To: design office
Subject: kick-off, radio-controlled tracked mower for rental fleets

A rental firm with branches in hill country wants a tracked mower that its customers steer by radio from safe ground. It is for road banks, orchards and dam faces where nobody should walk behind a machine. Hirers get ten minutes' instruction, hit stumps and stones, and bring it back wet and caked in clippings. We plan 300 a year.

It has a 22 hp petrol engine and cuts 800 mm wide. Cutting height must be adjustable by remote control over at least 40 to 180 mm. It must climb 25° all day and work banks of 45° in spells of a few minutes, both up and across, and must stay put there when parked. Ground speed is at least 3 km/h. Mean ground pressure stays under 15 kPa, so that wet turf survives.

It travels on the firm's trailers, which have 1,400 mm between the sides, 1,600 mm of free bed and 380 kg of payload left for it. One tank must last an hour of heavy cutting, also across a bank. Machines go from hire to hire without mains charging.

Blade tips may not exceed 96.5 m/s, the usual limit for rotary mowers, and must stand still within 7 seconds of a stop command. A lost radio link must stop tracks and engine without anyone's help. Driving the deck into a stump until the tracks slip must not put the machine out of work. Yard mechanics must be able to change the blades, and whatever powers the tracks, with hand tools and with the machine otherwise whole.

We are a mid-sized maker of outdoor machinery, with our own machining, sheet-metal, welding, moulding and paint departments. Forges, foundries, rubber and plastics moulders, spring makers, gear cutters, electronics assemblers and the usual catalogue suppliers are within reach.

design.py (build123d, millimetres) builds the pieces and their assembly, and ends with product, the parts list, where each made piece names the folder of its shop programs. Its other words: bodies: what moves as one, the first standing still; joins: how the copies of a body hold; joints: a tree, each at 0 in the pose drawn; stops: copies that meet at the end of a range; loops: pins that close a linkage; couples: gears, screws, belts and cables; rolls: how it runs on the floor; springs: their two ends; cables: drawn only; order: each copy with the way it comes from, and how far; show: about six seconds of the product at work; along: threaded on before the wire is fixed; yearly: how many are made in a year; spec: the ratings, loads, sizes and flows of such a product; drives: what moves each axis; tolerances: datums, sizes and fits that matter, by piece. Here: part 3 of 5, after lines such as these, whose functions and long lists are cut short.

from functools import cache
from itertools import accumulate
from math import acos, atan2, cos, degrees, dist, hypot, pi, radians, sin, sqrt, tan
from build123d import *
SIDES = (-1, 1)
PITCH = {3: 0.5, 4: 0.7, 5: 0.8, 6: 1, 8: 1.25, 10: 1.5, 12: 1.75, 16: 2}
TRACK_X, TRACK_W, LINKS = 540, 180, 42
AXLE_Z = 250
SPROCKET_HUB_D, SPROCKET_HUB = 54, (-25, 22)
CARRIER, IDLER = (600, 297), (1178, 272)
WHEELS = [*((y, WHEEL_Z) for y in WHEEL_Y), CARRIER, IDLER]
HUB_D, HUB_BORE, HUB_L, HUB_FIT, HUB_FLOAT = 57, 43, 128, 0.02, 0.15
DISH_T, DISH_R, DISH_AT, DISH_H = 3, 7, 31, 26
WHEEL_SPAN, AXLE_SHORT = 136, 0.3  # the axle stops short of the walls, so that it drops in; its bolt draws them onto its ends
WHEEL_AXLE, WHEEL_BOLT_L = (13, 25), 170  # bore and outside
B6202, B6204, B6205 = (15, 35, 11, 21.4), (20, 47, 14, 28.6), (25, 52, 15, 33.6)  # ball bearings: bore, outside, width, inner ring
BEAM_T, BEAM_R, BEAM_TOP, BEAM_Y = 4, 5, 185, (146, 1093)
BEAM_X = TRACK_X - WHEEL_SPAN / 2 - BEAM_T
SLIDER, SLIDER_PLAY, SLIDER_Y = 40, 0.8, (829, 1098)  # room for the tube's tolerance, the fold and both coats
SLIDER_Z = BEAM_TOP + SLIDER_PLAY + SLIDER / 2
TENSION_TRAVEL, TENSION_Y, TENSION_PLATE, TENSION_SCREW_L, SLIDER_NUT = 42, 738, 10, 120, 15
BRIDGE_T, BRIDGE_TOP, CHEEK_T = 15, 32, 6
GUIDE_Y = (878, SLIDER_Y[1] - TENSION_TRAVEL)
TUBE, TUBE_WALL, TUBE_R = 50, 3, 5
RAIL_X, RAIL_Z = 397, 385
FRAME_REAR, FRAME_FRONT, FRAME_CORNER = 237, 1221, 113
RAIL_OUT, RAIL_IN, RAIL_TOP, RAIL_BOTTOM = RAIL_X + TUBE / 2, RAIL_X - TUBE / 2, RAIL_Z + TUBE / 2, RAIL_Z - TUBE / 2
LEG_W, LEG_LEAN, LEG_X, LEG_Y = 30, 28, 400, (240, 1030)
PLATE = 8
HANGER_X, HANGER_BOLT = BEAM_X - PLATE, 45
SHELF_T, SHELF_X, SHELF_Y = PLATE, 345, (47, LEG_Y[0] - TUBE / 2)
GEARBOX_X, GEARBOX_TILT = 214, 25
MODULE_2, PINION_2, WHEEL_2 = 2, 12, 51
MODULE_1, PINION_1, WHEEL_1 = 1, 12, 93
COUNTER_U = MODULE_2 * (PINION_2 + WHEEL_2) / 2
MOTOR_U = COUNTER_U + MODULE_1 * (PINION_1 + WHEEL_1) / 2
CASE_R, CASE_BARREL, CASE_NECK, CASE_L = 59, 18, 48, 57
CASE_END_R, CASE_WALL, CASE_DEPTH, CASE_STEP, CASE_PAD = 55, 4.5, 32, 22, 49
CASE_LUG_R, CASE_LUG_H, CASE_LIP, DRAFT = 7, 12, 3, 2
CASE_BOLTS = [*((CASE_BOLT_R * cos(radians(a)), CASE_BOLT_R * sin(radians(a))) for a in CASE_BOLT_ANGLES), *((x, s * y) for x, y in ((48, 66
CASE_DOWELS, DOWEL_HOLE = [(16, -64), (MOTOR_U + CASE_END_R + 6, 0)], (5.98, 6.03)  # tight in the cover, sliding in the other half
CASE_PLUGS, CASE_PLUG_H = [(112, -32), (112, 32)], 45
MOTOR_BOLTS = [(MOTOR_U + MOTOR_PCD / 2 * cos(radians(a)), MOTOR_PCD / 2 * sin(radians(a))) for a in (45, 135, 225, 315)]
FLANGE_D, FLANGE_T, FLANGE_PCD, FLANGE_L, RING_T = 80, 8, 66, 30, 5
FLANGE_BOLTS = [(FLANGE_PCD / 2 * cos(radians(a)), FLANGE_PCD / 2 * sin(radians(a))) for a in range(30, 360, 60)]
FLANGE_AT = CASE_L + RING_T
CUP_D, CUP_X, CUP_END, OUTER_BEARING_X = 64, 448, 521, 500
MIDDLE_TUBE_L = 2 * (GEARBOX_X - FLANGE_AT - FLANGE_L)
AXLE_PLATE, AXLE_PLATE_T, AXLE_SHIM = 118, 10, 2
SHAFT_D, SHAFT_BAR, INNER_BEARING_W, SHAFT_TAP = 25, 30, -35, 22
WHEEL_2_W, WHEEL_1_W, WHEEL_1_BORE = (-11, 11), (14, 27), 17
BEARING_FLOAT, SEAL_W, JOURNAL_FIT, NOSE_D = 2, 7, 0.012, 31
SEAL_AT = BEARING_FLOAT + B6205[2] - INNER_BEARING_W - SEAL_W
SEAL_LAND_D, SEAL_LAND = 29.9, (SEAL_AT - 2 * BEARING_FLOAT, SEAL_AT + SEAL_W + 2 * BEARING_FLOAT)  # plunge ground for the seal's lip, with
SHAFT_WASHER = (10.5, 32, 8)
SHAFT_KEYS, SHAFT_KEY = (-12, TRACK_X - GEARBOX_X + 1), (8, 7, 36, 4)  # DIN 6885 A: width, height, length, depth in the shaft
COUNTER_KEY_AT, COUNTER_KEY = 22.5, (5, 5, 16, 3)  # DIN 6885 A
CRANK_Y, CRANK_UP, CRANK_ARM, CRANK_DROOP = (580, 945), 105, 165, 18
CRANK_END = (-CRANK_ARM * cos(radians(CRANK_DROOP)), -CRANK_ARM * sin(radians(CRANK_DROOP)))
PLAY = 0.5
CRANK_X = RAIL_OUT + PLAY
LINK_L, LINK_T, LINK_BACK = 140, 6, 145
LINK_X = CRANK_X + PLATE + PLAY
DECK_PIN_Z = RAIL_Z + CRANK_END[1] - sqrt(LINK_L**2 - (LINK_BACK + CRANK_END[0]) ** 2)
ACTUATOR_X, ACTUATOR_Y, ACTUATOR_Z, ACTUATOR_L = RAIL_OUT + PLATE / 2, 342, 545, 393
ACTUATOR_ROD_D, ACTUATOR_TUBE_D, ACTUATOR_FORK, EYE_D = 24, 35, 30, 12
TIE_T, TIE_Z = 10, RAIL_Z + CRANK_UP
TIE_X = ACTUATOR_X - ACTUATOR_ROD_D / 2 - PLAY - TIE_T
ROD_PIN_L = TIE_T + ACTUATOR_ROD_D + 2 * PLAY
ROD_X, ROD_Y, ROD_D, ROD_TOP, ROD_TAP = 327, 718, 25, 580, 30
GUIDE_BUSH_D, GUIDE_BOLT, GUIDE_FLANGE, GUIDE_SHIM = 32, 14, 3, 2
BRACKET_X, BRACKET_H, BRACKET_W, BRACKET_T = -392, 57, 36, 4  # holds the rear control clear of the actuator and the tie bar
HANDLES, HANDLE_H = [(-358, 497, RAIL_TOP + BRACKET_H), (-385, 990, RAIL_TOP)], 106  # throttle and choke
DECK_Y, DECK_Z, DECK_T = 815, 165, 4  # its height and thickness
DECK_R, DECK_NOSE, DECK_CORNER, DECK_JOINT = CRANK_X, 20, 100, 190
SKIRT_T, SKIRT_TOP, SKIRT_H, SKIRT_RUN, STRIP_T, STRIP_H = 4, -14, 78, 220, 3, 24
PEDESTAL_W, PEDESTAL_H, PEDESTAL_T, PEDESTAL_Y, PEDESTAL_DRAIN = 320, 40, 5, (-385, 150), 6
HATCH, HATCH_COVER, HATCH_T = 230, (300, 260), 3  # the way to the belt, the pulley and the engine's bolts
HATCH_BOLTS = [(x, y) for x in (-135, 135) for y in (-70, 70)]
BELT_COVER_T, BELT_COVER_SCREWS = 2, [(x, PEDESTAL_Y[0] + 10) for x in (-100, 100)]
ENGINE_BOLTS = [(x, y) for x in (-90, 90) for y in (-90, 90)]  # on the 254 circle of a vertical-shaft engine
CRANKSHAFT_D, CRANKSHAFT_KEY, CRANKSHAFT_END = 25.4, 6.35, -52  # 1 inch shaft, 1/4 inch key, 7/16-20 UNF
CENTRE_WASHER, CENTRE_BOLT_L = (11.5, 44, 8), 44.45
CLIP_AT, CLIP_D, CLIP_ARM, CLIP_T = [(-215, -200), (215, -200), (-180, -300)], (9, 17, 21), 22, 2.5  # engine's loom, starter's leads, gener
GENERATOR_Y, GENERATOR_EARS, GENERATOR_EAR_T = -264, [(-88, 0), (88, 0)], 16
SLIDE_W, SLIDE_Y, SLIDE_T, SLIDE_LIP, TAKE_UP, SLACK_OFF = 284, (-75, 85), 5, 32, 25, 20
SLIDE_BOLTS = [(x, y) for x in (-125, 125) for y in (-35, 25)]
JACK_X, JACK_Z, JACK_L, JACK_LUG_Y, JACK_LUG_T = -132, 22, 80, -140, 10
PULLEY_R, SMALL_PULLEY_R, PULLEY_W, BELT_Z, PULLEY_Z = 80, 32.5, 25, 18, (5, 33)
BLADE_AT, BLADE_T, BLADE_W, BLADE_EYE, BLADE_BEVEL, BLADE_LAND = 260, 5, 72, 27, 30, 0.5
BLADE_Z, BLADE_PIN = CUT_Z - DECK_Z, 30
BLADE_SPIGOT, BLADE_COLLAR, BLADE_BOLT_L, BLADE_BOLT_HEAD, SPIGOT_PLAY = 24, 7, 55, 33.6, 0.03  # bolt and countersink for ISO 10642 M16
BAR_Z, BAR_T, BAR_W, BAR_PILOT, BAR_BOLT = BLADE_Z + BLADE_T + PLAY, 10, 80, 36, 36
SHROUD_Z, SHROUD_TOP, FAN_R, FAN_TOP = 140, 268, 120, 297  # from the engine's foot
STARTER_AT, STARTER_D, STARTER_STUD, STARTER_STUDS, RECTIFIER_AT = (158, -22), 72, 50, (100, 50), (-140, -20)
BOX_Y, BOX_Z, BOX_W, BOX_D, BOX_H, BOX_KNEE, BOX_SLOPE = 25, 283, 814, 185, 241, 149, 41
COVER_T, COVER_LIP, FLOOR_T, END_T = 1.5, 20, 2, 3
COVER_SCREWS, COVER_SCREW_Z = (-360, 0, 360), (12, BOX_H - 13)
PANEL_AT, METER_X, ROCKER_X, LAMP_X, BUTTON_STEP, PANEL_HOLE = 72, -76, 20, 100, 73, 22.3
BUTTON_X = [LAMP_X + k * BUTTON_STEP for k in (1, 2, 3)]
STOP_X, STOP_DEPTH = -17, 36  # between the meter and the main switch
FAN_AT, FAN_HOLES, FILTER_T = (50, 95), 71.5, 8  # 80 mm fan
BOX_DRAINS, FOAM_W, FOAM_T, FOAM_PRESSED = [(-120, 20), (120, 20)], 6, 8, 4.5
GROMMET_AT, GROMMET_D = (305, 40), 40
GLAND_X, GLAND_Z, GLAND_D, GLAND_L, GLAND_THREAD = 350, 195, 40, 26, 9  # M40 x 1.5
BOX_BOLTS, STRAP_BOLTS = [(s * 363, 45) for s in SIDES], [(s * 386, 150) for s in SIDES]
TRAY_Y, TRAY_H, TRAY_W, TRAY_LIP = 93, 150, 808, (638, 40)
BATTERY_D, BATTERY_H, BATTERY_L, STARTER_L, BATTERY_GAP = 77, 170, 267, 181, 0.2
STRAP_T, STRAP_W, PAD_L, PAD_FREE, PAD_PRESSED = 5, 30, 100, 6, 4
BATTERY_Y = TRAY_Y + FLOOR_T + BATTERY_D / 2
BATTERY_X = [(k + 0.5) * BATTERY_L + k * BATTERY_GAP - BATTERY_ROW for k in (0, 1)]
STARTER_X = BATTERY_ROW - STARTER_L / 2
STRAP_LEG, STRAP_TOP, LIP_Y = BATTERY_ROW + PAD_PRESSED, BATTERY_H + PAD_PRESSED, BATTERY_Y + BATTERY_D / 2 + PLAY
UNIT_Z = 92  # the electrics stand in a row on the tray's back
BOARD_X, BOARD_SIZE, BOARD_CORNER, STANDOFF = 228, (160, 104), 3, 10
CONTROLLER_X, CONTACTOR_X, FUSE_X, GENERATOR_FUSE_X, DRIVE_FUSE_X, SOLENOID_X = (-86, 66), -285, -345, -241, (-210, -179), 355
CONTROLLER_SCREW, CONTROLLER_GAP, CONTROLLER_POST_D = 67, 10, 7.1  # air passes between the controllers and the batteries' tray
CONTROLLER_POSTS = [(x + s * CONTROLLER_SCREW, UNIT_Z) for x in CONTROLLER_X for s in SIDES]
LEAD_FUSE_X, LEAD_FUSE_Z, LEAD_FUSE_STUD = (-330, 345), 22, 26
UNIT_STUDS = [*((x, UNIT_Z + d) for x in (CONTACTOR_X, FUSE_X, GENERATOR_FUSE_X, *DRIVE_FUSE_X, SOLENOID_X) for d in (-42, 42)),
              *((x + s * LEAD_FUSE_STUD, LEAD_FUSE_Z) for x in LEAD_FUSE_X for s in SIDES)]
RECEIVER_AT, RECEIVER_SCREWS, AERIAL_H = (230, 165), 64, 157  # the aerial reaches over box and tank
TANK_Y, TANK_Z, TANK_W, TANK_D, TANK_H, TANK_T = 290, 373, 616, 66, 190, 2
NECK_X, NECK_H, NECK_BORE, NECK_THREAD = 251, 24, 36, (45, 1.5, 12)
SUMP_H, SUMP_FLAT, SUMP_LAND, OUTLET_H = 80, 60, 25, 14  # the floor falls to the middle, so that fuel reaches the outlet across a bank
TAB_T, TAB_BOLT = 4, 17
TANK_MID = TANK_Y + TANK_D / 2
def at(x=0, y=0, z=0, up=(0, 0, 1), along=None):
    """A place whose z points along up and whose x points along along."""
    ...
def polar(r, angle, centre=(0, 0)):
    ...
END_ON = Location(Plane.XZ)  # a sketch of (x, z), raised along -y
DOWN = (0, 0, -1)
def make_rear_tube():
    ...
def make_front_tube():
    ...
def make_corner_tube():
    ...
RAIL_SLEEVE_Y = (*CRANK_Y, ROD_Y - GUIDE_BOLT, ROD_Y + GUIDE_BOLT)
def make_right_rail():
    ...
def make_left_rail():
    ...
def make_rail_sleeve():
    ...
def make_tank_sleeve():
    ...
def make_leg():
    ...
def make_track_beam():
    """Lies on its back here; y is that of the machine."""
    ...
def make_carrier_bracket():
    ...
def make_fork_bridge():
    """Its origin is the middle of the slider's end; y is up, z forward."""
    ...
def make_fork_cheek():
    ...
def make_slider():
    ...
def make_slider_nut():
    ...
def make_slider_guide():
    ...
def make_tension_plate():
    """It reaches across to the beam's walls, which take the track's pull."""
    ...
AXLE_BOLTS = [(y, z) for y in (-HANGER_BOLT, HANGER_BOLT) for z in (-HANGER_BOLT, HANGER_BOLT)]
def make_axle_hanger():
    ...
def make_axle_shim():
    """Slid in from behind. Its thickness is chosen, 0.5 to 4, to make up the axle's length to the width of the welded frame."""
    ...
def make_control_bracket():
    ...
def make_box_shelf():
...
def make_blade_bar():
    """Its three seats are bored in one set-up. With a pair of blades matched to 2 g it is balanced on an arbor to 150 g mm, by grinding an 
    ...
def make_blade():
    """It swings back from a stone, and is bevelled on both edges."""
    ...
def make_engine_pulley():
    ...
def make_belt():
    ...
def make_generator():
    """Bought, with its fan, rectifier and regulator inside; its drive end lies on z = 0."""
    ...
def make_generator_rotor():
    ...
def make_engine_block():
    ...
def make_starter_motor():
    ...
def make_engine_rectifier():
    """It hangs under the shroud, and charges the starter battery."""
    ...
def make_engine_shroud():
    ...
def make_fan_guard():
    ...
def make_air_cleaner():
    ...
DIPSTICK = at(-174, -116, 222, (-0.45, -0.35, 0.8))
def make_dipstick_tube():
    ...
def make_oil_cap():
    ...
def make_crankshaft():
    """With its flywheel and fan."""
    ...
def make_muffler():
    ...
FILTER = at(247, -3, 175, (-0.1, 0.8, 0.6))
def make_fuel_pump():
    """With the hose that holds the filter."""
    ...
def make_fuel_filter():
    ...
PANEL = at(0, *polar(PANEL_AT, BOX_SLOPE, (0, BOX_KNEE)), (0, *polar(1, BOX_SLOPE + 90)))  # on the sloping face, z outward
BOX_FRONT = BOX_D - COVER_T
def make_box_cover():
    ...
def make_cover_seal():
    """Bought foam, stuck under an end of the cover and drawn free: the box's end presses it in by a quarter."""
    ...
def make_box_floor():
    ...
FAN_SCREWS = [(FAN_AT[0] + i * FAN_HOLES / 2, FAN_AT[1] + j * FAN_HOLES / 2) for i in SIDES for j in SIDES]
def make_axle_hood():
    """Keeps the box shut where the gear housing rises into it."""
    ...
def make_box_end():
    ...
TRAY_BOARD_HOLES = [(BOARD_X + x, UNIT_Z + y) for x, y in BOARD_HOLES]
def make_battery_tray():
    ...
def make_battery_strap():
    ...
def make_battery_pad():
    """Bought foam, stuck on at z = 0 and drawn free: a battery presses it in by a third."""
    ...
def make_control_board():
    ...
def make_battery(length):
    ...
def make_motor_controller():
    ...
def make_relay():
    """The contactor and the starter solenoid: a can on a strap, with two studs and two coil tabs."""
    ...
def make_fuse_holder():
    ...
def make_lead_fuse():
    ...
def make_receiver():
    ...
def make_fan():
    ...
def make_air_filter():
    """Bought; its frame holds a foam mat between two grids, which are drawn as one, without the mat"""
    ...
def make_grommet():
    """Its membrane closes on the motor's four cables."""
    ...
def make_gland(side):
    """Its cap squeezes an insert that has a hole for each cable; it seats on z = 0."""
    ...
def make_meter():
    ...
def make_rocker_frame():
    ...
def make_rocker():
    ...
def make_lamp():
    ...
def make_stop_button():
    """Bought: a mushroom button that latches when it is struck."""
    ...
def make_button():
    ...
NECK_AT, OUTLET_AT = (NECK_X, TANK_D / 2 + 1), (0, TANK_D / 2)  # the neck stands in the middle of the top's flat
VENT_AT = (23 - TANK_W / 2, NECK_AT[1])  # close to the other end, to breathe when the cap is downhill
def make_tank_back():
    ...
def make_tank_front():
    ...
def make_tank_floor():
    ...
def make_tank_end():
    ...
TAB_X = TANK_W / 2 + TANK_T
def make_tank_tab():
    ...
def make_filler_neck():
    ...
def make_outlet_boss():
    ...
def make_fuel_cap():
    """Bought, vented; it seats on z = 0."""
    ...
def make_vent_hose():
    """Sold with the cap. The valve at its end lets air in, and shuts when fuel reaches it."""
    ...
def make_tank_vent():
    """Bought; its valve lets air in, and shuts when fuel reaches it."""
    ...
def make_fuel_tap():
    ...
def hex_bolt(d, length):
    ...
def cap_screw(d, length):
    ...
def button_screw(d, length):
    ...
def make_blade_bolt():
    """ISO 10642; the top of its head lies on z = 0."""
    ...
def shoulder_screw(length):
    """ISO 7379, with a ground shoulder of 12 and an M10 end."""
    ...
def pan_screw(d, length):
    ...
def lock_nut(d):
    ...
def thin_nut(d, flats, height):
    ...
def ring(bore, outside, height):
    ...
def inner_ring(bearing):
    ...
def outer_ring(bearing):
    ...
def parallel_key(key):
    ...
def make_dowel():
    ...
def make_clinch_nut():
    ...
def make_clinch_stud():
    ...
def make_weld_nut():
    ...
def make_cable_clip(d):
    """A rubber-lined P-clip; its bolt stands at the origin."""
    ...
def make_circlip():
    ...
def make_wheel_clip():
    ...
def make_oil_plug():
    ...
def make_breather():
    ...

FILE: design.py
# ---------------------------------------------------------------- places

def plate_at(s, x, t, y=0, z=0):
    """A flat piece that lies from x to x + t on side s, drawn as (y, z)."""
    return at(x if s > 0 else -x - t, y, z, (1, 0, 0))


def outward(s, x, y, z):
    return at(s * x, y, z, (s, 0, 0))


def inward(s, x, y, z):
    return at(s * x, y, z, (-s, 0, 0))


def gearbox(s, way=1):
    """The split of the gear housing on side s; z points outward, or inward if way is -1."""
    return at(s * GEARBOX_X, 0, AXLE_Z, (s * way, 0, 0), (0, *polar(1, -GEARBOX_TILT)))


def on_shaft(shaft_d, key, z):
    return at(shaft_d / 2 - key[3], 0, z, (1, 0, 0))


def actuator(s):
    """One model serves both sides, turned over."""
    return at(s * ACTUATOR_X, ACTUATOR_Y, ACTUATOR_Z, (0, 1, 0), (s, 0, 0))


def on_tray(x, z=UNIT_Z, up=0):
    return BOX * at(x, TRAY_Y - up, z, (0, -1, 0))


def spot(place, x=0, y=0, z=0):
    return [round(v, 2) for v in (place * Pos(x, y, z)).position]


FLIP = Rot(180, 0, 0)
DECK, BOX, TANK = Pos(0, DECK_Y, DECK_Z), Pos(0, BOX_Y, BOX_Z), Pos(0, TANK_Y, TANK_Z)
ENGINE = DECK * Pos(0, 0, PEDESTAL_H)
SLIDE = ENGINE * Pos(0, GENERATOR_Y)
GENERATOR = SLIDE * Pos(0, 0, SLIDE_T)
JACK = ENGINE * at(JACK_X, JACK_LUG_Y, JACK_Z, (0, 1, 0), (-1, 0, 0))
NUT_PLACES = [*(ENGINE * Pos(x, y, -PEDESTAL_T) * FLIP for x, y in PEDESTAL_NUTS), *(DECK * Pos(x, y) for x, y in HATCH_BOLTS), *(DECK * Pos(x, y, -DECK_T) * FLIP for x, y in CLIP_AT)]
CAP = TANK * at(*NECK_AT, TANK_H + NECK_H, along=(3, 4, 0))
RECEIVER = BOX * at(RECEIVER_AT[0], BOX_FRONT, RECEIVER_AT[1], (0, 1, 0), (-1, 0, 0))
WHEEL_PLACES = [at(s * TRACK_X, y, z, (1, 0, 0)) for s in SIDES for y, z in WHEELS]
WHEEL_ENDS = [place * way for place in WHEEL_PLACES for way in (FLIP, Location())]
WHEEL_WALLS = [end * Pos(0, 0, WHEEL_SPAN / 2 + (CHEEK_T if WHEELS[k // 2 % len(WHEELS)] == IDLER else BEAM_T)) for k, end in enumerate(WHEEL_ENDS)]
OUTER_WALLS, INNER_WALLS = ([wall for wall in WHEEL_WALLS if way * wall.position.X * wall.z_axis.direction.X > 0] for way in (1, -1))
AXLE_FACES = [gearbox(s, way) for s in SIDES for way in (1, -1)]  # left outer, left inner, right outer, right inner
COUNTER_PHASE = 180 / PINION_2  # a gap of each pinion faces a tooth of its wheel
MOTOR_PHASE = 180 / PINION_1 - COUNTER_PHASE * WHEEL_1 / PINION_1
COUNTERS = [gearbox(s) * Pos(COUNTER_U, 0) * Rot(0, 0, COUNTER_PHASE) for s in SIDES]
COUNTER_SEATS = [face * Pos(COUNTER_U, 0, CASE_DEPTH) for face in AXLE_FACES]
SHAFT_SEATS = [gearbox(s) * Pos(0, 0, w) for s in SIDES for w in (INNER_BEARING_W - B6205[2], OUTER_BEARING_X - GEARBOX_X)]
SHAFT_CLAMPS = [gearbox(s) * end for s in SIDES for end in (Pos(0, 0, INNER_BEARING_W - B6205[2]) * FLIP, Pos(0, 0, TRACK_X - GEARBOX_X + SPROCKET_HUB[1]))]
CRANKS = [(s, y) for s in SIDES for y in CRANK_Y]
LINK_PINS = [(s, *p) for s, y in CRANKS for p in ((y + CRANK_END[0], RAIL_Z + CRANK_END[1]), (y - LINK_BACK, DECK_PIN_Z))]
LINK_WAY = (0, -LINK_BACK - CRANK_END[0], DECK_PIN_Z - RAIL_Z - CRANK_END[1])
COVER_PLACES = [*(BOX * at(x, 0, COVER_SCREW_Z[0], (0, -1, 0)) for x in COVER_SCREWS), *(BOX * at(x, BOX_D, COVER_SCREW_Z[1], (0, 1, 0)) for x in COVER_SCREWS)]
UNIT_FEET = [*(on_tray(x, z) for x, z in UNIT_STUDS), *(RECEIVER * Pos(s * RECEIVER_SCREWS / 2, 0) for s in SIDES)]
STRAP = BOX * Pos(0, STRAP_BOLTS[0][1], 2 * FLOOR_T)
PADS = [*(STRAP * at(x, 0, STRAP_TOP, DOWN) for x in (*BATTERY_X, STARTER_X)), *(STRAP * at(s * STRAP_LEG, 0, PAD_L, (-s, 0, 0), (0, 0, 1)) for s in SIDES)]
GLANDS = [BOX * at(s * GLAND_X, BOX_FRONT, GLAND_Z, (0, 1, 0), (-1, 0, 0)) for s in SIDES]
CLIPS = [DECK * at(x, y, along=(-x, 0, 0)) for x, y in CLIP_AT]
TANK_BOLTS = [(s * RAIL_X, TANK_MID + d) for s in SIDES for d in (-TAB_BOLT, TAB_BOLT)]
CORNER_Y = FRAME_FRONT - FRAME_CORNER

if __name__ == "__main__":
    leg, beam, hanger, shelf, post, corner_tube = make_leg(), make_track_beam(), make_axle_hanger(), make_box_shelf(), make_actuator_post(), make_corner_tube()
    bracket, guide, tension_plate, slider, slider_nut = make_carrier_bracket(), make_slider_guide(), make_tension_plate(), make_slider(), make_slider_nut()
    bridge, cheek, guide_shim, socket_pad, stud, weld_nut = make_fork_bridge(), make_fork_cheek(), make_guide_shim(), make_socket_pad(), make_clinch_stud(), make_weld_nut()
    hub, dish, axle, track, sprocket = make_wheel_hub(), make_wheel_dish(), make_wheel_axle(), make_track(), make_sprocket()
    motor_half, cover_half, output_wheel, first_wheel, countershaft, half_shaft = make_motor_half(), make_cover_half(), make_output_wheel(), make_first_wheel(), make_countershaft(), make_half_shaft()
    flange, spacer, outer_tube, cup, axle_plate, motor, rotor = make_tube_flange(), make_spacer_ring(), make_outer_tube(), make_bearing_cup(), make_axle_plate(), make_track_motor(), make_motor_rotor()
    dowel, circlip, oil_plug, breather, clinch_nut = make_dowel(), make_circlip(), make_oil_plug(), make_breather(), make_clinch_nut()
    crank, link, tie_bar, pivot_bush, link_bush, tie_bush = make_lift_crank(), make_lift_link(), make_tie_bar(), make_pivot_bush(), make_link_bush(), make_tie_bush()
    guide_block, guide_bush, guide_rod, socket, spring = make_guide_block(), make_guide_bush(), make_guide_rod(), make_rod_socket(), make_deck_spring()
    lift_fork, lift_housing, lift_tube, lift_rod, handle = make_actuator_fork(), make_actuator_housing(), make_actuator_tube(), make_actuator_rod(), make_control_handle()
    bearer, blade, blade_bush, box_end, grommet, button = make_deck_bearer(), make_blade(), make_blade_bush(), make_box_end(), make_grommet(), make_button()
    controller, relay, fuse, air_filter, cover_seal, tank_end, tank_tab = make_motor_controller(), make_relay(), make_fuse_holder(), make_air_filter(), make_cover_seal(), make_tank_end(), make_tank_tab()
    wheel_clip, axle_shim, blade_bolt = make_wheel_clip(), make_axle_shim(), make_blade_bolt()

    assembly = Compound(children=[
        at(-RAIL_X, FRAME_REAR, RAIL_Z) * make_rear_tube(),  # Rear tube-1
        at(-RAIL_X, FRAME_REAR, RAIL_Z, DOWN, (0, 1, 0)) * make_left_rail(),  # Left rail-1
        at(RAIL_X, FRAME_REAR, RAIL_Z, along=(0, 1, 0)) * make_right_rail(),  # Right rail-1
        *[at(s * RAIL_X, CORNER_Y, RAIL_Z, (0, 0, s), (-s, 1, 0)) * corner_tube for s in SIDES],  # Corner tube
        at(RAIL_X - FRAME_CORNER, FRAME_FRONT, RAIL_Z, along=(-1, 0, 0)) * make_front_tube(),  # Front tube-1
        *[outward(s, RAIL_IN, y, RAIL_Z) * make_rail_sleeve() for s in SIDES for y in RAIL_SLEEVE_Y],  # Rail sleeve
        *[at(x, y, RAIL_BOTTOM) * make_tank_sleeve() for x, y in TANK_BOLTS],  # Tank sleeve
        *[at(s * LEG_X, y, RAIL_BOTTOM, (0, -s, 0), (s * sin(radians(LEG_LEAN)), 0, -cos(radians(LEG_LEAN)))) * leg for s in SIDES for y in LEG_Y],  # Frame strut
        *[at(s * TRACK_X, 0, BEAM_TOP, DOWN, (-1, 0, 0)) * beam for s in SIDES],  # Track beam
        *[plate_at(s, HANGER_X, PLATE, 0, AXLE_Z) * hanger for s in SIDES],  # Axle hanger
        *[at(s * SHELF_X, SHELF_Y[0], BOX_Z - SHELF_T * (s > 0), (0, 0, s), (s, 0, 0)) * shelf for s in SIDES],  # Box shelf
        *[plate_at(s, RAIL_OUT, PLATE, ACTUATOR_Y, ACTUATOR_Z) * post for s in SIDES],  # Actuator post
        at(BRACKET_X, HANDLES[0][1], RAIL_TOP) * make_control_bracket(),  # Control bracket-1
        *[at(s * TRACK_X, CARRIER[0], BEAM_TOP) * bracket for s in SIDES],  # Carrier bracket
        *[at(s * TRACK_X, GUIDE_Y[0], BEAM_TOP) * guide for s in SIDES],  # Slider guide
        *[at(s * TRACK_X, TENSION_Y, SLIDER_Z, (0, 1, 0), (-1, 0, 0)) * tension_plate for s in SIDES],  # Tension plate
        *[at(s * TRACK_X, TENSION_Y - 0.2, SLIDER_Z, (0, -1, 0)) * hex_bolt(16, TENSION_SCREW_L) for s in SIDES],  # Tension screw
        *[at(s * TRACK_X, TENSION_Y + TENSION_PLATE + y, SLIDER_Z, (0, 1, 0)) * thin_nut(16, 24, 8) for s in SIDES for y in (0, 8)],  # Jam nut
        *[at(s * TRACK_X, SLIDER_Y[0], SLIDER_Z, along=(0, 1, 0)) * slider for s in SIDES],  # Slider
        *[at(s * TRACK_X, SLIDER_Y[0], SLIDER_Z, (0, -1, 0)) * slider_nut for s in SIDES],  # Slider nut
        *[at(s * TRACK_X, SLIDER_Y[1], SLIDER_Z, (0, 1, 0), (-1, 0, 0)) * bridge for s in SIDES],  # Fork bridge

        *[at(s * TRACK_X + x, SLIDER_Y[1], SLIDER_Z, (1, 0, 0)) * cheek for s in SIDES for x in (-WHEEL_SPAN / 2 - CHEEK_T, WHEEL_SPAN / 2)],  # Fork cheek

        *[place * hub for place in WHEEL_PLACES],  # Wheel hub
        *[end * Pos(0, 0, DISH_AT) * dish for end in WHEEL_ENDS],  # Wheel dish
        *[place * axle for place in WHEEL_PLACES],  # Wheel axle
        *[end * Pos(0, 0, WHEEL_BEARING_AT) * inner_ring(B6204) for end in WHEEL_ENDS],  # Wheel bearing inner
        *[end * Pos(0, 0, WHEEL_BEARING_AT) * outer_ring(B6204) for end in WHEEL_ENDS],  # Wheel bearing outer
        *[end * Pos(0, 0, HUB_L / 2) * wheel_clip for end in WHEEL_ENDS],  # Wheel circlip
        *[wall * ring(13, 24, 2.5) for wall in WHEEL_WALLS],  # Wheel washer
        *[wall * Pos(0, 0, 2.5) * hex_bolt(12, WHEEL_BOLT_L) for wall in OUTER_WALLS],  # Wheel bolt
        *[wall * Pos(0, 0, 2.5) * lock_nut(12) for wall in INNER_WALLS],  # Wheel nut
        *[at(s * TRACK_X) * track for s in SIDES],  # Rubber track

        *[gearbox(s) * motor_half for s in SIDES],  # Gear housing
        *[gearbox(s, -1) * cover_half for s in SIDES],  # Gear housing cover
        *[gearbox(s) * Pos(x, y, -8) * dowel for s in SIDES for x, y in CASE_DOWELS],  # Housing dowel
        *[gearbox(s) * Pos(x, y, CASE_LUG_H) * cap_screw(6, 35) for s in SIDES for x, y in CASE_BOLTS],  # Housing screw
        *[gearbox(s) * Pos(x, y, -CASE_LUG_H) * FLIP * lock_nut(6) for s in SIDES for x, y in CASE_BOLTS],  # Housing nut
        *[gearbox(s, -1) * Pos(*CASE_PLUGS[s > 0], CASE_PLUG_H) * oil_plug for s in SIDES],  # Drain plug
        *[gearbox(s, -1) * Pos(*CASE_PLUGS[s < 0], CASE_PLUG_H) * breather for s in SIDES],  # Breather
        *[gearbox(s) * half_shaft for s in SIDES],  # Half shaft
        *[gearbox(s) * output_wheel for s in SIDES],  # Output gear
        *[gearbox(s) * on_shaft(SHAFT_D, SHAFT_KEY, z) * parallel_key(SHAFT_KEY) for s in SIDES for z in SHAFT_KEYS],  # Shaft key
        *[place * inner_ring(B6205) for place in SHAFT_SEATS],  # Shaft bearing inner
        *[place * outer_ring(B6205) for place in SHAFT_SEATS],  # Shaft bearing outer
        *[end * make_shaft_washer() for end in SHAFT_CLAMPS],  # Shaft washer
        *[end * Pos(0, 0, SHAFT_WASHER[2]) * hex_bolt(10, 25) for end in SHAFT_CLAMPS],  # Shaft bolt, thread lock
        *[gearbox(s) * Pos(0, 0, SEAL_AT) * ring(SEAL_LAND_D, B6205[1], SEAL_W) for s in SIDES],  # Shaft seal
        *[place * countershaft for place in COUNTERS],  # Countershaft
        *[place * first_wheel for place in COUNTERS],  # First gear
        *[place * on_shaft(WHEEL_1_BORE, COUNTER_KEY, COUNTER_KEY_AT) * parallel_key(COUNTER_KEY) for place in COUNTERS],  # Countershaft key
        *[place * inner_ring(B6202) for place in COUNTER_SEATS],  # Countershaft bearing inner
        *[place * outer_ring(B6202) for place in COUNTER_SEATS],  # Countershaft bearing outer
        *[gearbox(s) * Pos(MOTOR_U, 0, CASE_PAD) * motor for s in SIDES],  # Track motor
        *[gearbox(s) * Pos(MOTOR_U, 0, CASE_PAD) * Rot(0, 0, MOTOR_PHASE) * rotor for s in SIDES],  # Track motor rotor
        *[gearbox(s) * Pos(x, y, CASE_PAD + 10) * cap_screw(6, 20) for s in SIDES for x, y in MOTOR_BOLTS],  # Motor screw, thread lock
        *[AXLE_FACES[k] * Pos(0, 0, CASE_L) * spacer for k in (0, 3)],  # Spacer ring
        AXLE_FACES[1] * Pos(0, 0, CASE_L) * spacer,  # Red spacer ring-1
        AXLE_FACES[2] * Pos(0, 0, CASE_L) * spacer,  # Blue spacer ring-1
        *[face * Pos(0, 0, FLANGE_AT) * flange for face in AXLE_FACES],  # Tube flange
        *[face * Pos(x, y, FLANGE_AT + FLANGE_T) * cap_screw(6, 25) for face in AXLE_FACES for x, y in FLANGE_BOLTS],  # Flange screw, thread lock
        *[gearbox(s) * Pos(0, 0, FLANGE_AT + FLANGE_L) * outer_tube for s in SIDES],  # Outer axle tube
        outward(1, -MIDDLE_TUBE_L / 2, 0, AXLE_Z) * make_middle_tube(),  # Middle axle tube-1
        *[outward(s, CUP_X, 0, AXLE_Z) * cup for s in SIDES],  # Bearing cup
        *[outward(s, CUP_X + CLIP_GROOVE[1], 0, AXLE_Z) * circlip for s in SIDES],  # Circlip
        *[outward(s, BEAM_X + AXLE_SHIM, 0, AXLE_Z) * axle_plate for s in SIDES],  # Axle plate
        *[plate_at(s, BEAM_X, AXLE_SHIM, 0, AXLE_Z) * axle_shim for s in SIDES],  # Axle shim
        *[inward(s, HANGER_X, y, AXLE_Z + z) * cap_screw(10, 20) for s in SIDES for y, z in AXLE_BOLTS],  # Axle screw, thread lock
        *[gearbox(s) * Pos(0, 0, TRACK_X - GEARBOX_X) * sprocket for s in SIDES],  # Sprocket

        DECK * make_deck_top(),  # Deck top-1
        DECK * make_rear_wall(),  # Deck rear wall-1
        DECK * make_front_wall(),  # Deck front wall-1
        *[plate_at(s, CRANK_X, PLATE, DECK_Y, DECK_Z) * bearer for s in SIDES],  # Deck bearer
        DECK * make_pedestal(),  # Engine pedestal-1
        JACK * make_jack_lug(),  # Jack lug-1
        *[place * weld_nut for place in NUT_PLACES],  # Weld nut
        *[DECK * Pos(x, y) * socket_pad for x, y in ROD_PLACES],  # Socket pad
        *[DECK * Pos(x, y) * socket for x, y in ROD_PLACES],  # Rod socket
        *[DECK * Pos(x, y) * guide_rod for x, y in ROD_PLACES],  # Guide rod
        *[DECK * Pos(x, y, ROD_L) * ring(17, 40, 6) for x, y in ROD_PLACES],  # Spring washer
        *[DECK * Pos(x, y) * end * hex_bolt(16, 30) for x, y in ROD_PLACES for end in (Pos(0, 0, -DECK_T) * FLIP, Pos(0, 0, ROD_L + 6))],  # Rod bolt, thread lock
        DECK * make_skirt(),  # Skirt-1
        DECK * make_skirt_strip(),  # Skirt strip-1
        *[DECK * place * button_screw(6, 20) for place in skirt_stations(DECK_R + SKIRT_T + STRIP_T)],  # Skirt screw
        *[DECK * place * FLIP * lock_nut(6) for place in skirt_stations(DECK_R - DECK_T - 0.02)],  # Skirt nut
        ENGINE * make_engine_block(),  # Engine block-1
        ENGINE * make_engine_shroud(),  # Engine shroud-1
        ENGINE * make_fan_guard(),  # Fan guard-1
        ENGINE * make_air_cleaner(),  # Air cleaner-1
        ENGINE * make_dipstick_tube(),  # Dipstick tube-1
        ENGINE * DIPSTICK * make_oil_cap(),  # Oil cap-1
        ENGINE * make_muffler(),  # Muffler-1
        ENGINE * make_fuel_pump(),  # Fuel pump-1
        ENGINE * FILTER * make_fuel_filter(),  # Fuel filter-1
        ENGINE * Pos(*STARTER_AT) * make_starter_motor(),  # Starter motor-1
        ENGINE * Pos(*RECTIFIER_AT, SHROUD_Z) * make_engine_rectifier(),  # Engine rectifier-1
        ENGINE * make_crankshaft(),  # Crankshaft-1
        *[ENGINE * Pos(x, y, -PEDESTAL_T) * FLIP * hex_bolt(10, 25) for x, y in ENGINE_BOLTS],  # Engine bolt, thread lock
        DECK * on_shaft(CRANKSHAFT_D, CRANK_KEY, (PULLEY_Z[1] + CRANKSHAFT_END) / 2) * parallel_key(CRANK_KEY),  # Crankshaft key-1
        DECK * make_engine_pulley(),  # Engine pulley-1
        DECK * Pos(0, 0, BELT_Z) * make_belt(),  # Generator belt-1
        GENERATOR * make_generator(),  # Generator-1
        GENERATOR * make_generator_rotor(),  # Generator pulley-1
        SLIDE * make_generator_slide(),  # Generator slide-1
        *[SLIDE * Pos(x, y) * FLIP * hex_bolt(10, 20) for x, y in GENERATOR_EARS],  # Generator bolt, thread lock
        *[GENERATOR * Pos(x, y) * ring(8.4, 24, 2) for x, y in SLIDE_BOLTS],  # Slide washer
        *[GENERATOR * Pos(x, y, 2) * hex_bolt(8, 20) for x, y in SLIDE_BOLTS],  # Slide bolt, thread lock
        JACK * Pos(0, 0, GENERATOR_Y + SLIDE_Y[1] + JACK_L - JACK_LUG_Y) * hex_bolt(10, JACK_L),  # Jack screw-1
        JACK * Pos(0, 0, JACK_LUG_T) * thin_nut(10, 16, 5),  # Jack nut-1
        DECK * make_belt_cover(),  # Belt cover-1
        *[ENGINE * Pos(x, y, BELT_COVER_T) * button_screw(6, 8) for x, y in BELT_COVER_SCREWS],  # Belt cover screw, thread lock
        DECK * Pos(0, 0, -DECK_T - HATCH_T) * make_hatch_cover(),  # Hatch cover-1
        *[DECK * Pos(x, y, -DECK_T - HATCH_T) * FLIP * hex_bolt(8, 16) for x, y in HATCH_BOLTS],  # Hatch bolt, thread lock
        CLIPS[0] * make_cable_clip(CLIP_D[0]),  # Loom clip-1
        CLIPS[1] * make_cable_clip(CLIP_D[1]),  # Starter lead clip-1
        CLIPS[2] * make_cable_clip(CLIP_D[2]),  # Generator lead clip-1
        *[place * Pos(0, 0, CLIP_T) * hex_bolt(8, 16) for place in CLIPS],  # Clip bolt, thread lock
        DECK * Pos(0, 0, BAR_Z + BAR_T) * make_cutter_hub(),  # Cutter hub-1
        DECK * Pos(0, 0, BAR_Z) * make_blade_bar(),  # Blade bar-1
        *[DECK * Pos(x, y, BAR_Z) * FLIP * hex_bolt(10, 25) for x, y in BAR_BOLTS],  # Bar bolt, thread lock
        DECK * Pos(0, 0, BAR_Z - PLAY) * FLIP * make_centre_washer(),  # Centre washer-1
        DECK * Pos(0, 0, BAR_Z - PLAY - CENTRE_WASHER[2]) * FLIP * hex_bolt(11.11, CENTRE_BOLT_L),  # Centre bolt, thread lock-1
        *[DECK * at(s * BLADE_AT, 0, BLADE_Z, along=(s, 0, 0)) * blade for s in SIDES],  # Blade
        *[DECK * Pos(s * BLADE_AT, 0, BLADE_Z - PLAY) * blade_bush for s in SIDES],  # Blade bush
        *[DECK * Pos(x, y, BLADE_Z - BLADE_COLLAR) * FLIP * blade_bolt for x, y in BAR_ENDS],  # Blade bolt
        *[DECK * Pos(x, y, BAR_Z + BAR_T) * ring(17, 40, 6) for x, y in BAR_ENDS],  # Blade washer
        *[DECK * Pos(x, y, BAR_Z + BAR_T + 6) * lock_nut(16) for x, y in BAR_ENDS],  # Blade nut

        *[at(s * ROD_X, ROD_Y, RAIL_Z, along=(s, 0, 0)) * guide_block for s in SIDES],  # Guide block
        *[inward(s, RAIL_IN, ROD_Y, RAIL_Z) * guide_shim for s in SIDES],  # Guide shim
        *[at(s * ROD_X, ROD_Y, RAIL_TOP, DOWN) * guide_bush for s in SIDES],  # Guide bush
        *[outward(s, RAIL_OUT, ROD_Y + d, RAIL_Z) * hex_bolt(12, 70) for s in SIDES for d in (-GUIDE_BOLT, GUIDE_BOLT)],  # Guide bolt, thread lock
        *[at(s * ROD_X, ROD_Y, RAIL_TOP + GUIDE_FLANGE) * spring for s in SIDES],  # Deck spring
        *[plate_at(s, CRANK_X, PLATE, y, RAIL_Z) * crank for s, y in CRANKS],  # Lift crank
        *[inward(s, LINK_X, y, RAIL_Z) * pivot_bush for s, y in CRANKS],  # Pivot bush
        *[outward(s, LINK_X + 3, y, RAIL_Z) * hex_bolt(12, 80) for s, y in CRANKS],  # Pivot bolt
        *[inward(s, RAIL_IN, y, RAIL_Z) * lock_nut(12) for s, y in CRANKS],  # Pivot nut
        *[at(LINK_X if s > 0 else -LINK_X - LINK_T, y, z, (1, 0, 0), LINK_WAY) * link for s, y, z in LINK_PINS[::2]],  # Lift link
        *[inward(s, LINK_X + LINK_T + PLAY, y, z) * link_bush for s, y, z in LINK_PINS],  # Link bush
        *[outward(s, LINK_X + LINK_T + PLAY + 2, y, z) * button_screw(8, 16) for s, y, z in LINK_PINS],  # Link screw, thread lock
        *[plate_at(s, TIE_X, TIE_T, CRANK_Y[0], TIE_Z) * tie_bar for s in SIDES],  # Tie bar
        *[inward(s, TIE_X + TIE_T + PLAY, y, TIE_Z) * tie_bush for s, y in CRANKS],  # Tie bush
        *[inward(s, TIE_X - PLAY, y, TIE_Z) * ring(8.4, 24, 2) for s, y in CRANKS],  # Tie washer
        *[inward(s, TIE_X - PLAY - 2, y, TIE_Z) * button_screw(8, 30) for s, y in CRANKS],  # Tie screw, thread lock
        *[actuator(s) * lift_housing for s in SIDES],  # Actuator housing
        *[actuator(s) * lift_fork for s in SIDES],  # Actuator fork
        *[actuator(s) * lift_tube for s in SIDES],  # Actuator tube
        *[actuator(s) * lift_rod for s in SIDES],  # Actuator rod
        *[outward(s, ACTUATOR_X + ACTUATOR_FORK / 2, ACTUATOR_Y, ACTUATOR_Z) * shoulder_screw(ACTUATOR_FORK) for s in SIDES],  # Fork pin
        *[outward(s, TIE_X + ROD_PIN_L, ACTUATOR_Y + ACTUATOR_L, ACTUATOR_Z) * shoulder_screw(ROD_PIN_L) for s in SIDES],  # Rod pin
        *[inward(s, x, ACTUATOR_Y + y, ACTUATOR_Z) * lock_nut(10) for s in SIDES for x, y in ((ACTUATOR_X - ACTUATOR_FORK / 2, 0), (TIE_X, ACTUATOR_L))],  # Actuator nut
        *[at(*place) * handle for place in HANDLES],  # Engine control
        *[at(x, y, z - t, DOWN) * thin_nut(10, 16, 5) for (x, y, z), t in zip(HANDLES, (BRACKET_T, TUBE))],  # Control nut, thread lock

        BOX * make_box_floor(),  # Box floor-1
        *[BOX * Pos(s * GEARBOX_X, 0) * make_axle_hood() for s in SIDES],  # Axle hood
        *[plate_at(s, BOX_W / 2, END_T, BOX_Y, BOX_Z) * box_end for s in SIDES],  # Box end
        *[place * Pos(0, 0, -COVER_T - FLOOR_T) * FLIP * clinch_nut for place in COVER_PLACES],  # Clinch nut
        *[BOX * Pos(s * GROMMET_AT[0], GROMMET_AT[1], FLOOR_T) * grommet for s in SIDES],  # Grommet
        GLANDS[0] * make_gland(-1),  # Left cable gland-1
        GLANDS[1] * make_gland(1),  # Right cable gland-1
        *[place * Pos(0, 0, -FLOOR_T) * FLIP * thin_nut(GLAND_D, 50, 6) for place in GLANDS],  # Gland nut
        *[BOX * inward(s, BOX_W / 2, *FAN_AT) * air_filter for s in SIDES],  # Air filter
        BOX * inward(-1, BOX_W / 2 - FILTER_T, *FAN_AT) * make_fan(),  # Box fan-1
        *[BOX * outward(-1, BOX_W / 2 + END_T, y, z) * pan_screw(4, 45) for y, z in FAN_SCREWS],  # Fan screw
        *[BOX * outward(1, BOX_W / 2 + END_T, y, z) * pan_screw(4, 20) for y, z in FAN_SCREWS],  # Filter screw
        *[BOX * inward(s, BOX_W / 2 - FILTER_T - 25 * (s < 0), y, z) * lock_nut(4) for s in SIDES for y, z in FAN_SCREWS],  # Fan nut
        RECEIVER * make_receiver(),  # Radio receiver-1
        *[BOX * Pos(x, y, FLOOR_T) * ring(8.4, 16, 1.6) for x, y in BOX_BOLTS],  # Box washer
        *[BOX * Pos(x, y, FLOOR_T + 1.6) * hex_bolt(8, 16) for x, y in BOX_BOLTS],  # Box bolt, thread lock
        *[BOX * Pos(x, y, 2 * FLOOR_T + STRAP_T) * hex_bolt(8, 20) for x, y in STRAP_BOLTS],  # Strap bolt, thread lock
        BOX * make_battery_tray(),  # Battery tray-1
        *[BOX * Pos(x, BATTERY_Y, 2 * FLOOR_T) * make_battery(BATTERY_L) for x in BATTERY_X],  # Drive battery
        BOX * Pos(STARTER_X, BATTERY_Y, 2 * FLOOR_T) * make_battery(STARTER_L),  # Starter battery-1
        STRAP * make_battery_strap(),  # Battery strap-1
        *[place * make_battery_pad() for place in PADS],  # Battery pad
        *[on_tray(x, z, -FLOOR_T) * ring(3, 4.2, STANDOFF) for x, z in TRAY_BOARD_HOLES],  # Standoff
        on_tray(BOARD_X, up=STANDOFF - FLOOR_T) * make_control_board(),  # Control board-1
        *[on_tray(x, z, STANDOFF - FLOOR_T + 1.6) * pan_screw(3, 8) for x, z in TRAY_BOARD_HOLES],  # Board screw, thread lock
        *[on_tray(x, z, -FLOOR_T) * ring(4, CONTROLLER_POST_D, CONTROLLER_GAP + FLOOR_T) for x, z in CONTROLLER_POSTS],  # Controller standoff
        *[on_tray(x, up=CONTROLLER_GAP) * controller for x in CONTROLLER_X],  # Motor controller
        *[on_tray(x, z, CONTROLLER_GAP + 3) * pan_screw(4, 10) for x, z in CONTROLLER_POSTS],  # Controller screw, thread lock
        on_tray(CONTACTOR_X) * relay,  # Main contactor-1
        on_tray(FUSE_X) * fuse,  # Main fuse-1
        on_tray(GENERATOR_FUSE_X) * fuse,  # Generator fuse-1
        *[on_tray(x) * fuse for x in DRIVE_FUSE_X],  # Drive fuse
        on_tray(SOLENOID_X) * relay,  # Starter solenoid-1
        on_tray(LEAD_FUSE_X[0], LEAD_FUSE_Z) * make_lead_fuse(),  # Control fuse-1
        on_tray(LEAD_FUSE_X[1], LEAD_FUSE_Z) * make_lead_fuse(),  # Charge fuse-1
        *[foot * Pos(0, 0, -FLOOR_T) * stud for foot in UNIT_FEET],  # Unit stud
        *[foot * Pos(0, 0, 3) * lock_nut(4) for foot in UNIT_FEET],  # Unit nut
        BOX * make_box_cover(),  # Box cover-1
        *[plate_at(s, BOX_W / 2 - FOAM_PRESSED, FOAM_W, BOX_Y, BOX_Z) * cover_seal for s in SIDES],  # Cover seal
        *[place * button_screw(5, 8) for place in COVER_PLACES],  # Cover screw, thread lock
        BOX * PANEL * Pos(METER_X, 0) * make_meter(),  # Battery meter-1
        BOX * PANEL * Pos(ROCKER_X, 0) * make_rocker_frame(),  # Main switch-1
        BOX * PANEL * Pos(ROCKER_X, 0) * make_rocker(),  # Main switch rocker-1
        BOX * PANEL * Pos(LAMP_X, 0) * make_lamp(),  # Pilot lamp-1
        *[BOX * PANEL * Pos(x, 0) * button for x in BUTTON_X],  # Push button
        BOX * PANEL * Pos(STOP_X, 0) * make_stop_button(),  # Stop button-1
        *[BOX * PANEL * Pos(x, 0, -COVER_T) * FLIP * thin_nut(22, 26, 4) for x in (STOP_X, LAMP_X, *BUTTON_X)],  # Panel nut

        TANK * make_tank_back(),  # Tank back-1
        TANK * Pos(0, TANK_D) * END_ON * make_tank_front(),  # Tank front-1
        TANK * make_tank_floor(),  # Tank floor-1
        *[plate_at(s, TANK_W / 2, TANK_T, TANK_Y, TANK_Z) * tank_end for s in SIDES],  # Tank end
        *[at(s * TAB_X, TANK_MID, RAIL_TOP, along=(s, 0, 0)) * tank_tab for s in SIDES],  # Tank tab
        TANK * Pos(*NECK_AT, TANK_H) * make_filler_neck(),  # Filler neck-1
        *[TANK * place * make_outlet_boss() for place in (Pos(*OUTLET_AT, -SUMP_H) * FLIP, Pos(*VENT_AT, TANK_H))],  # Outlet boss
        TANK * Pos(*VENT_AT, TANK_H + OUTLET_H) * make_tank_vent(),  # Tank vent-1
        CAP * make_fuel_cap(),  # Fuel cap-1
        CAP * make_vent_hose(),  # Vent hose-1
        TANK * at(*OUTLET_AT, -SUMP_H - OUTLET_H, DOWN, (0, 1, 0)) * make_fuel_tap(),  # Fuel tap-1
        *[at(x, y, RAIL_TOP + TAB_T) * hex_bolt(8, 70) for x, y in TANK_BOLTS],  # Tank bolt
        *[at(x, y, RAIL_BOTTOM, DOWN) * lock_nut(8) for x, y in TANK_BOLTS],  # Tank nut
    ])


# ---------------------------------------------------------------- product

def c(name, *numbers):
    """The names of copies."""
    return [f"{name}-{n}" for n in numbers or (1,)]


def every(name, count, first=1):
    return c(name, *range(first, first + count))


def thread(male, d, z0, z1, pitch=None, place=Location()):
    return {"male": male, "d": d, "pitch": pitch or PITCH[d], "from": spot(place, z=z0), "to": spot(place, z=z1)}


def fork_threads(male):
    return [thread(male, 4, ACTUATOR_GEARS[0], FORK_SCREW_END, place=Pos(x, y)) for x, y in FORK_SCREWS]


def tube_thread(male):
    return thread(male, ACTUATOR_TUBE_D, ACTUATOR_GEARS[1] + 5, ACTUATOR_NECK, 1.5)


def made(name, material, finish, **more):
    return {name: {"folder": name.lower().replace(" ", "_"), "material": material, "finish": finish, **more}}


def bought(name, sold_as, finish=None, material=None, grams=None, **more):
    return {name: {"bought": sold_as, **{k: v for k, v in (("finish", finish), ("material", material), ("grams", grams)) if v}, **more}}


S235, S355, DC01, GEAR_STEEL, BRONZE = "mild steel S235", "structural steel S355", "steel DC01", "case-hardening steel 16MnCr5", "phosphor bronze"
BLACK, ZINC = "#121212 gloss paint", "zinc steel"
ENGINE_UNIT = "vertical-shaft V-twin petrol engine (combustion motor) 22 hp 16.4 kW 44 N m 3600 rpm, electric start, with muffler, fuel pump and 24 V fuel cut-off solenoid, governor stop sealed at 2300 rpm"
MOTOR_UNIT = "brushless motor 24 V 1000 W 3000 rpm 3.2 N m, 80 frame, Hall sensor encoder, spring brake 6 N m, sealed pinion shaft"
ACTUATOR_UNIT = "linear actuator 24 V 60 W 2500 N 8 mm/s, 120 stroke, self-locking lead screw, end switches and potentiometer"
GENERATOR_UNIT = "alternator (generator) 28 V 100 A 2800 W, self-exciting, fan-cooled, with rectifier, regulator and 6PK pulley of 65"
CAP_UNIT = "fuel cap M45x1.5 with NBR gasket, vent hose and roll-over valve"
ROCKER_UNIT = "rocker switch KCD3 30 V 16 A"

PIECES = {}
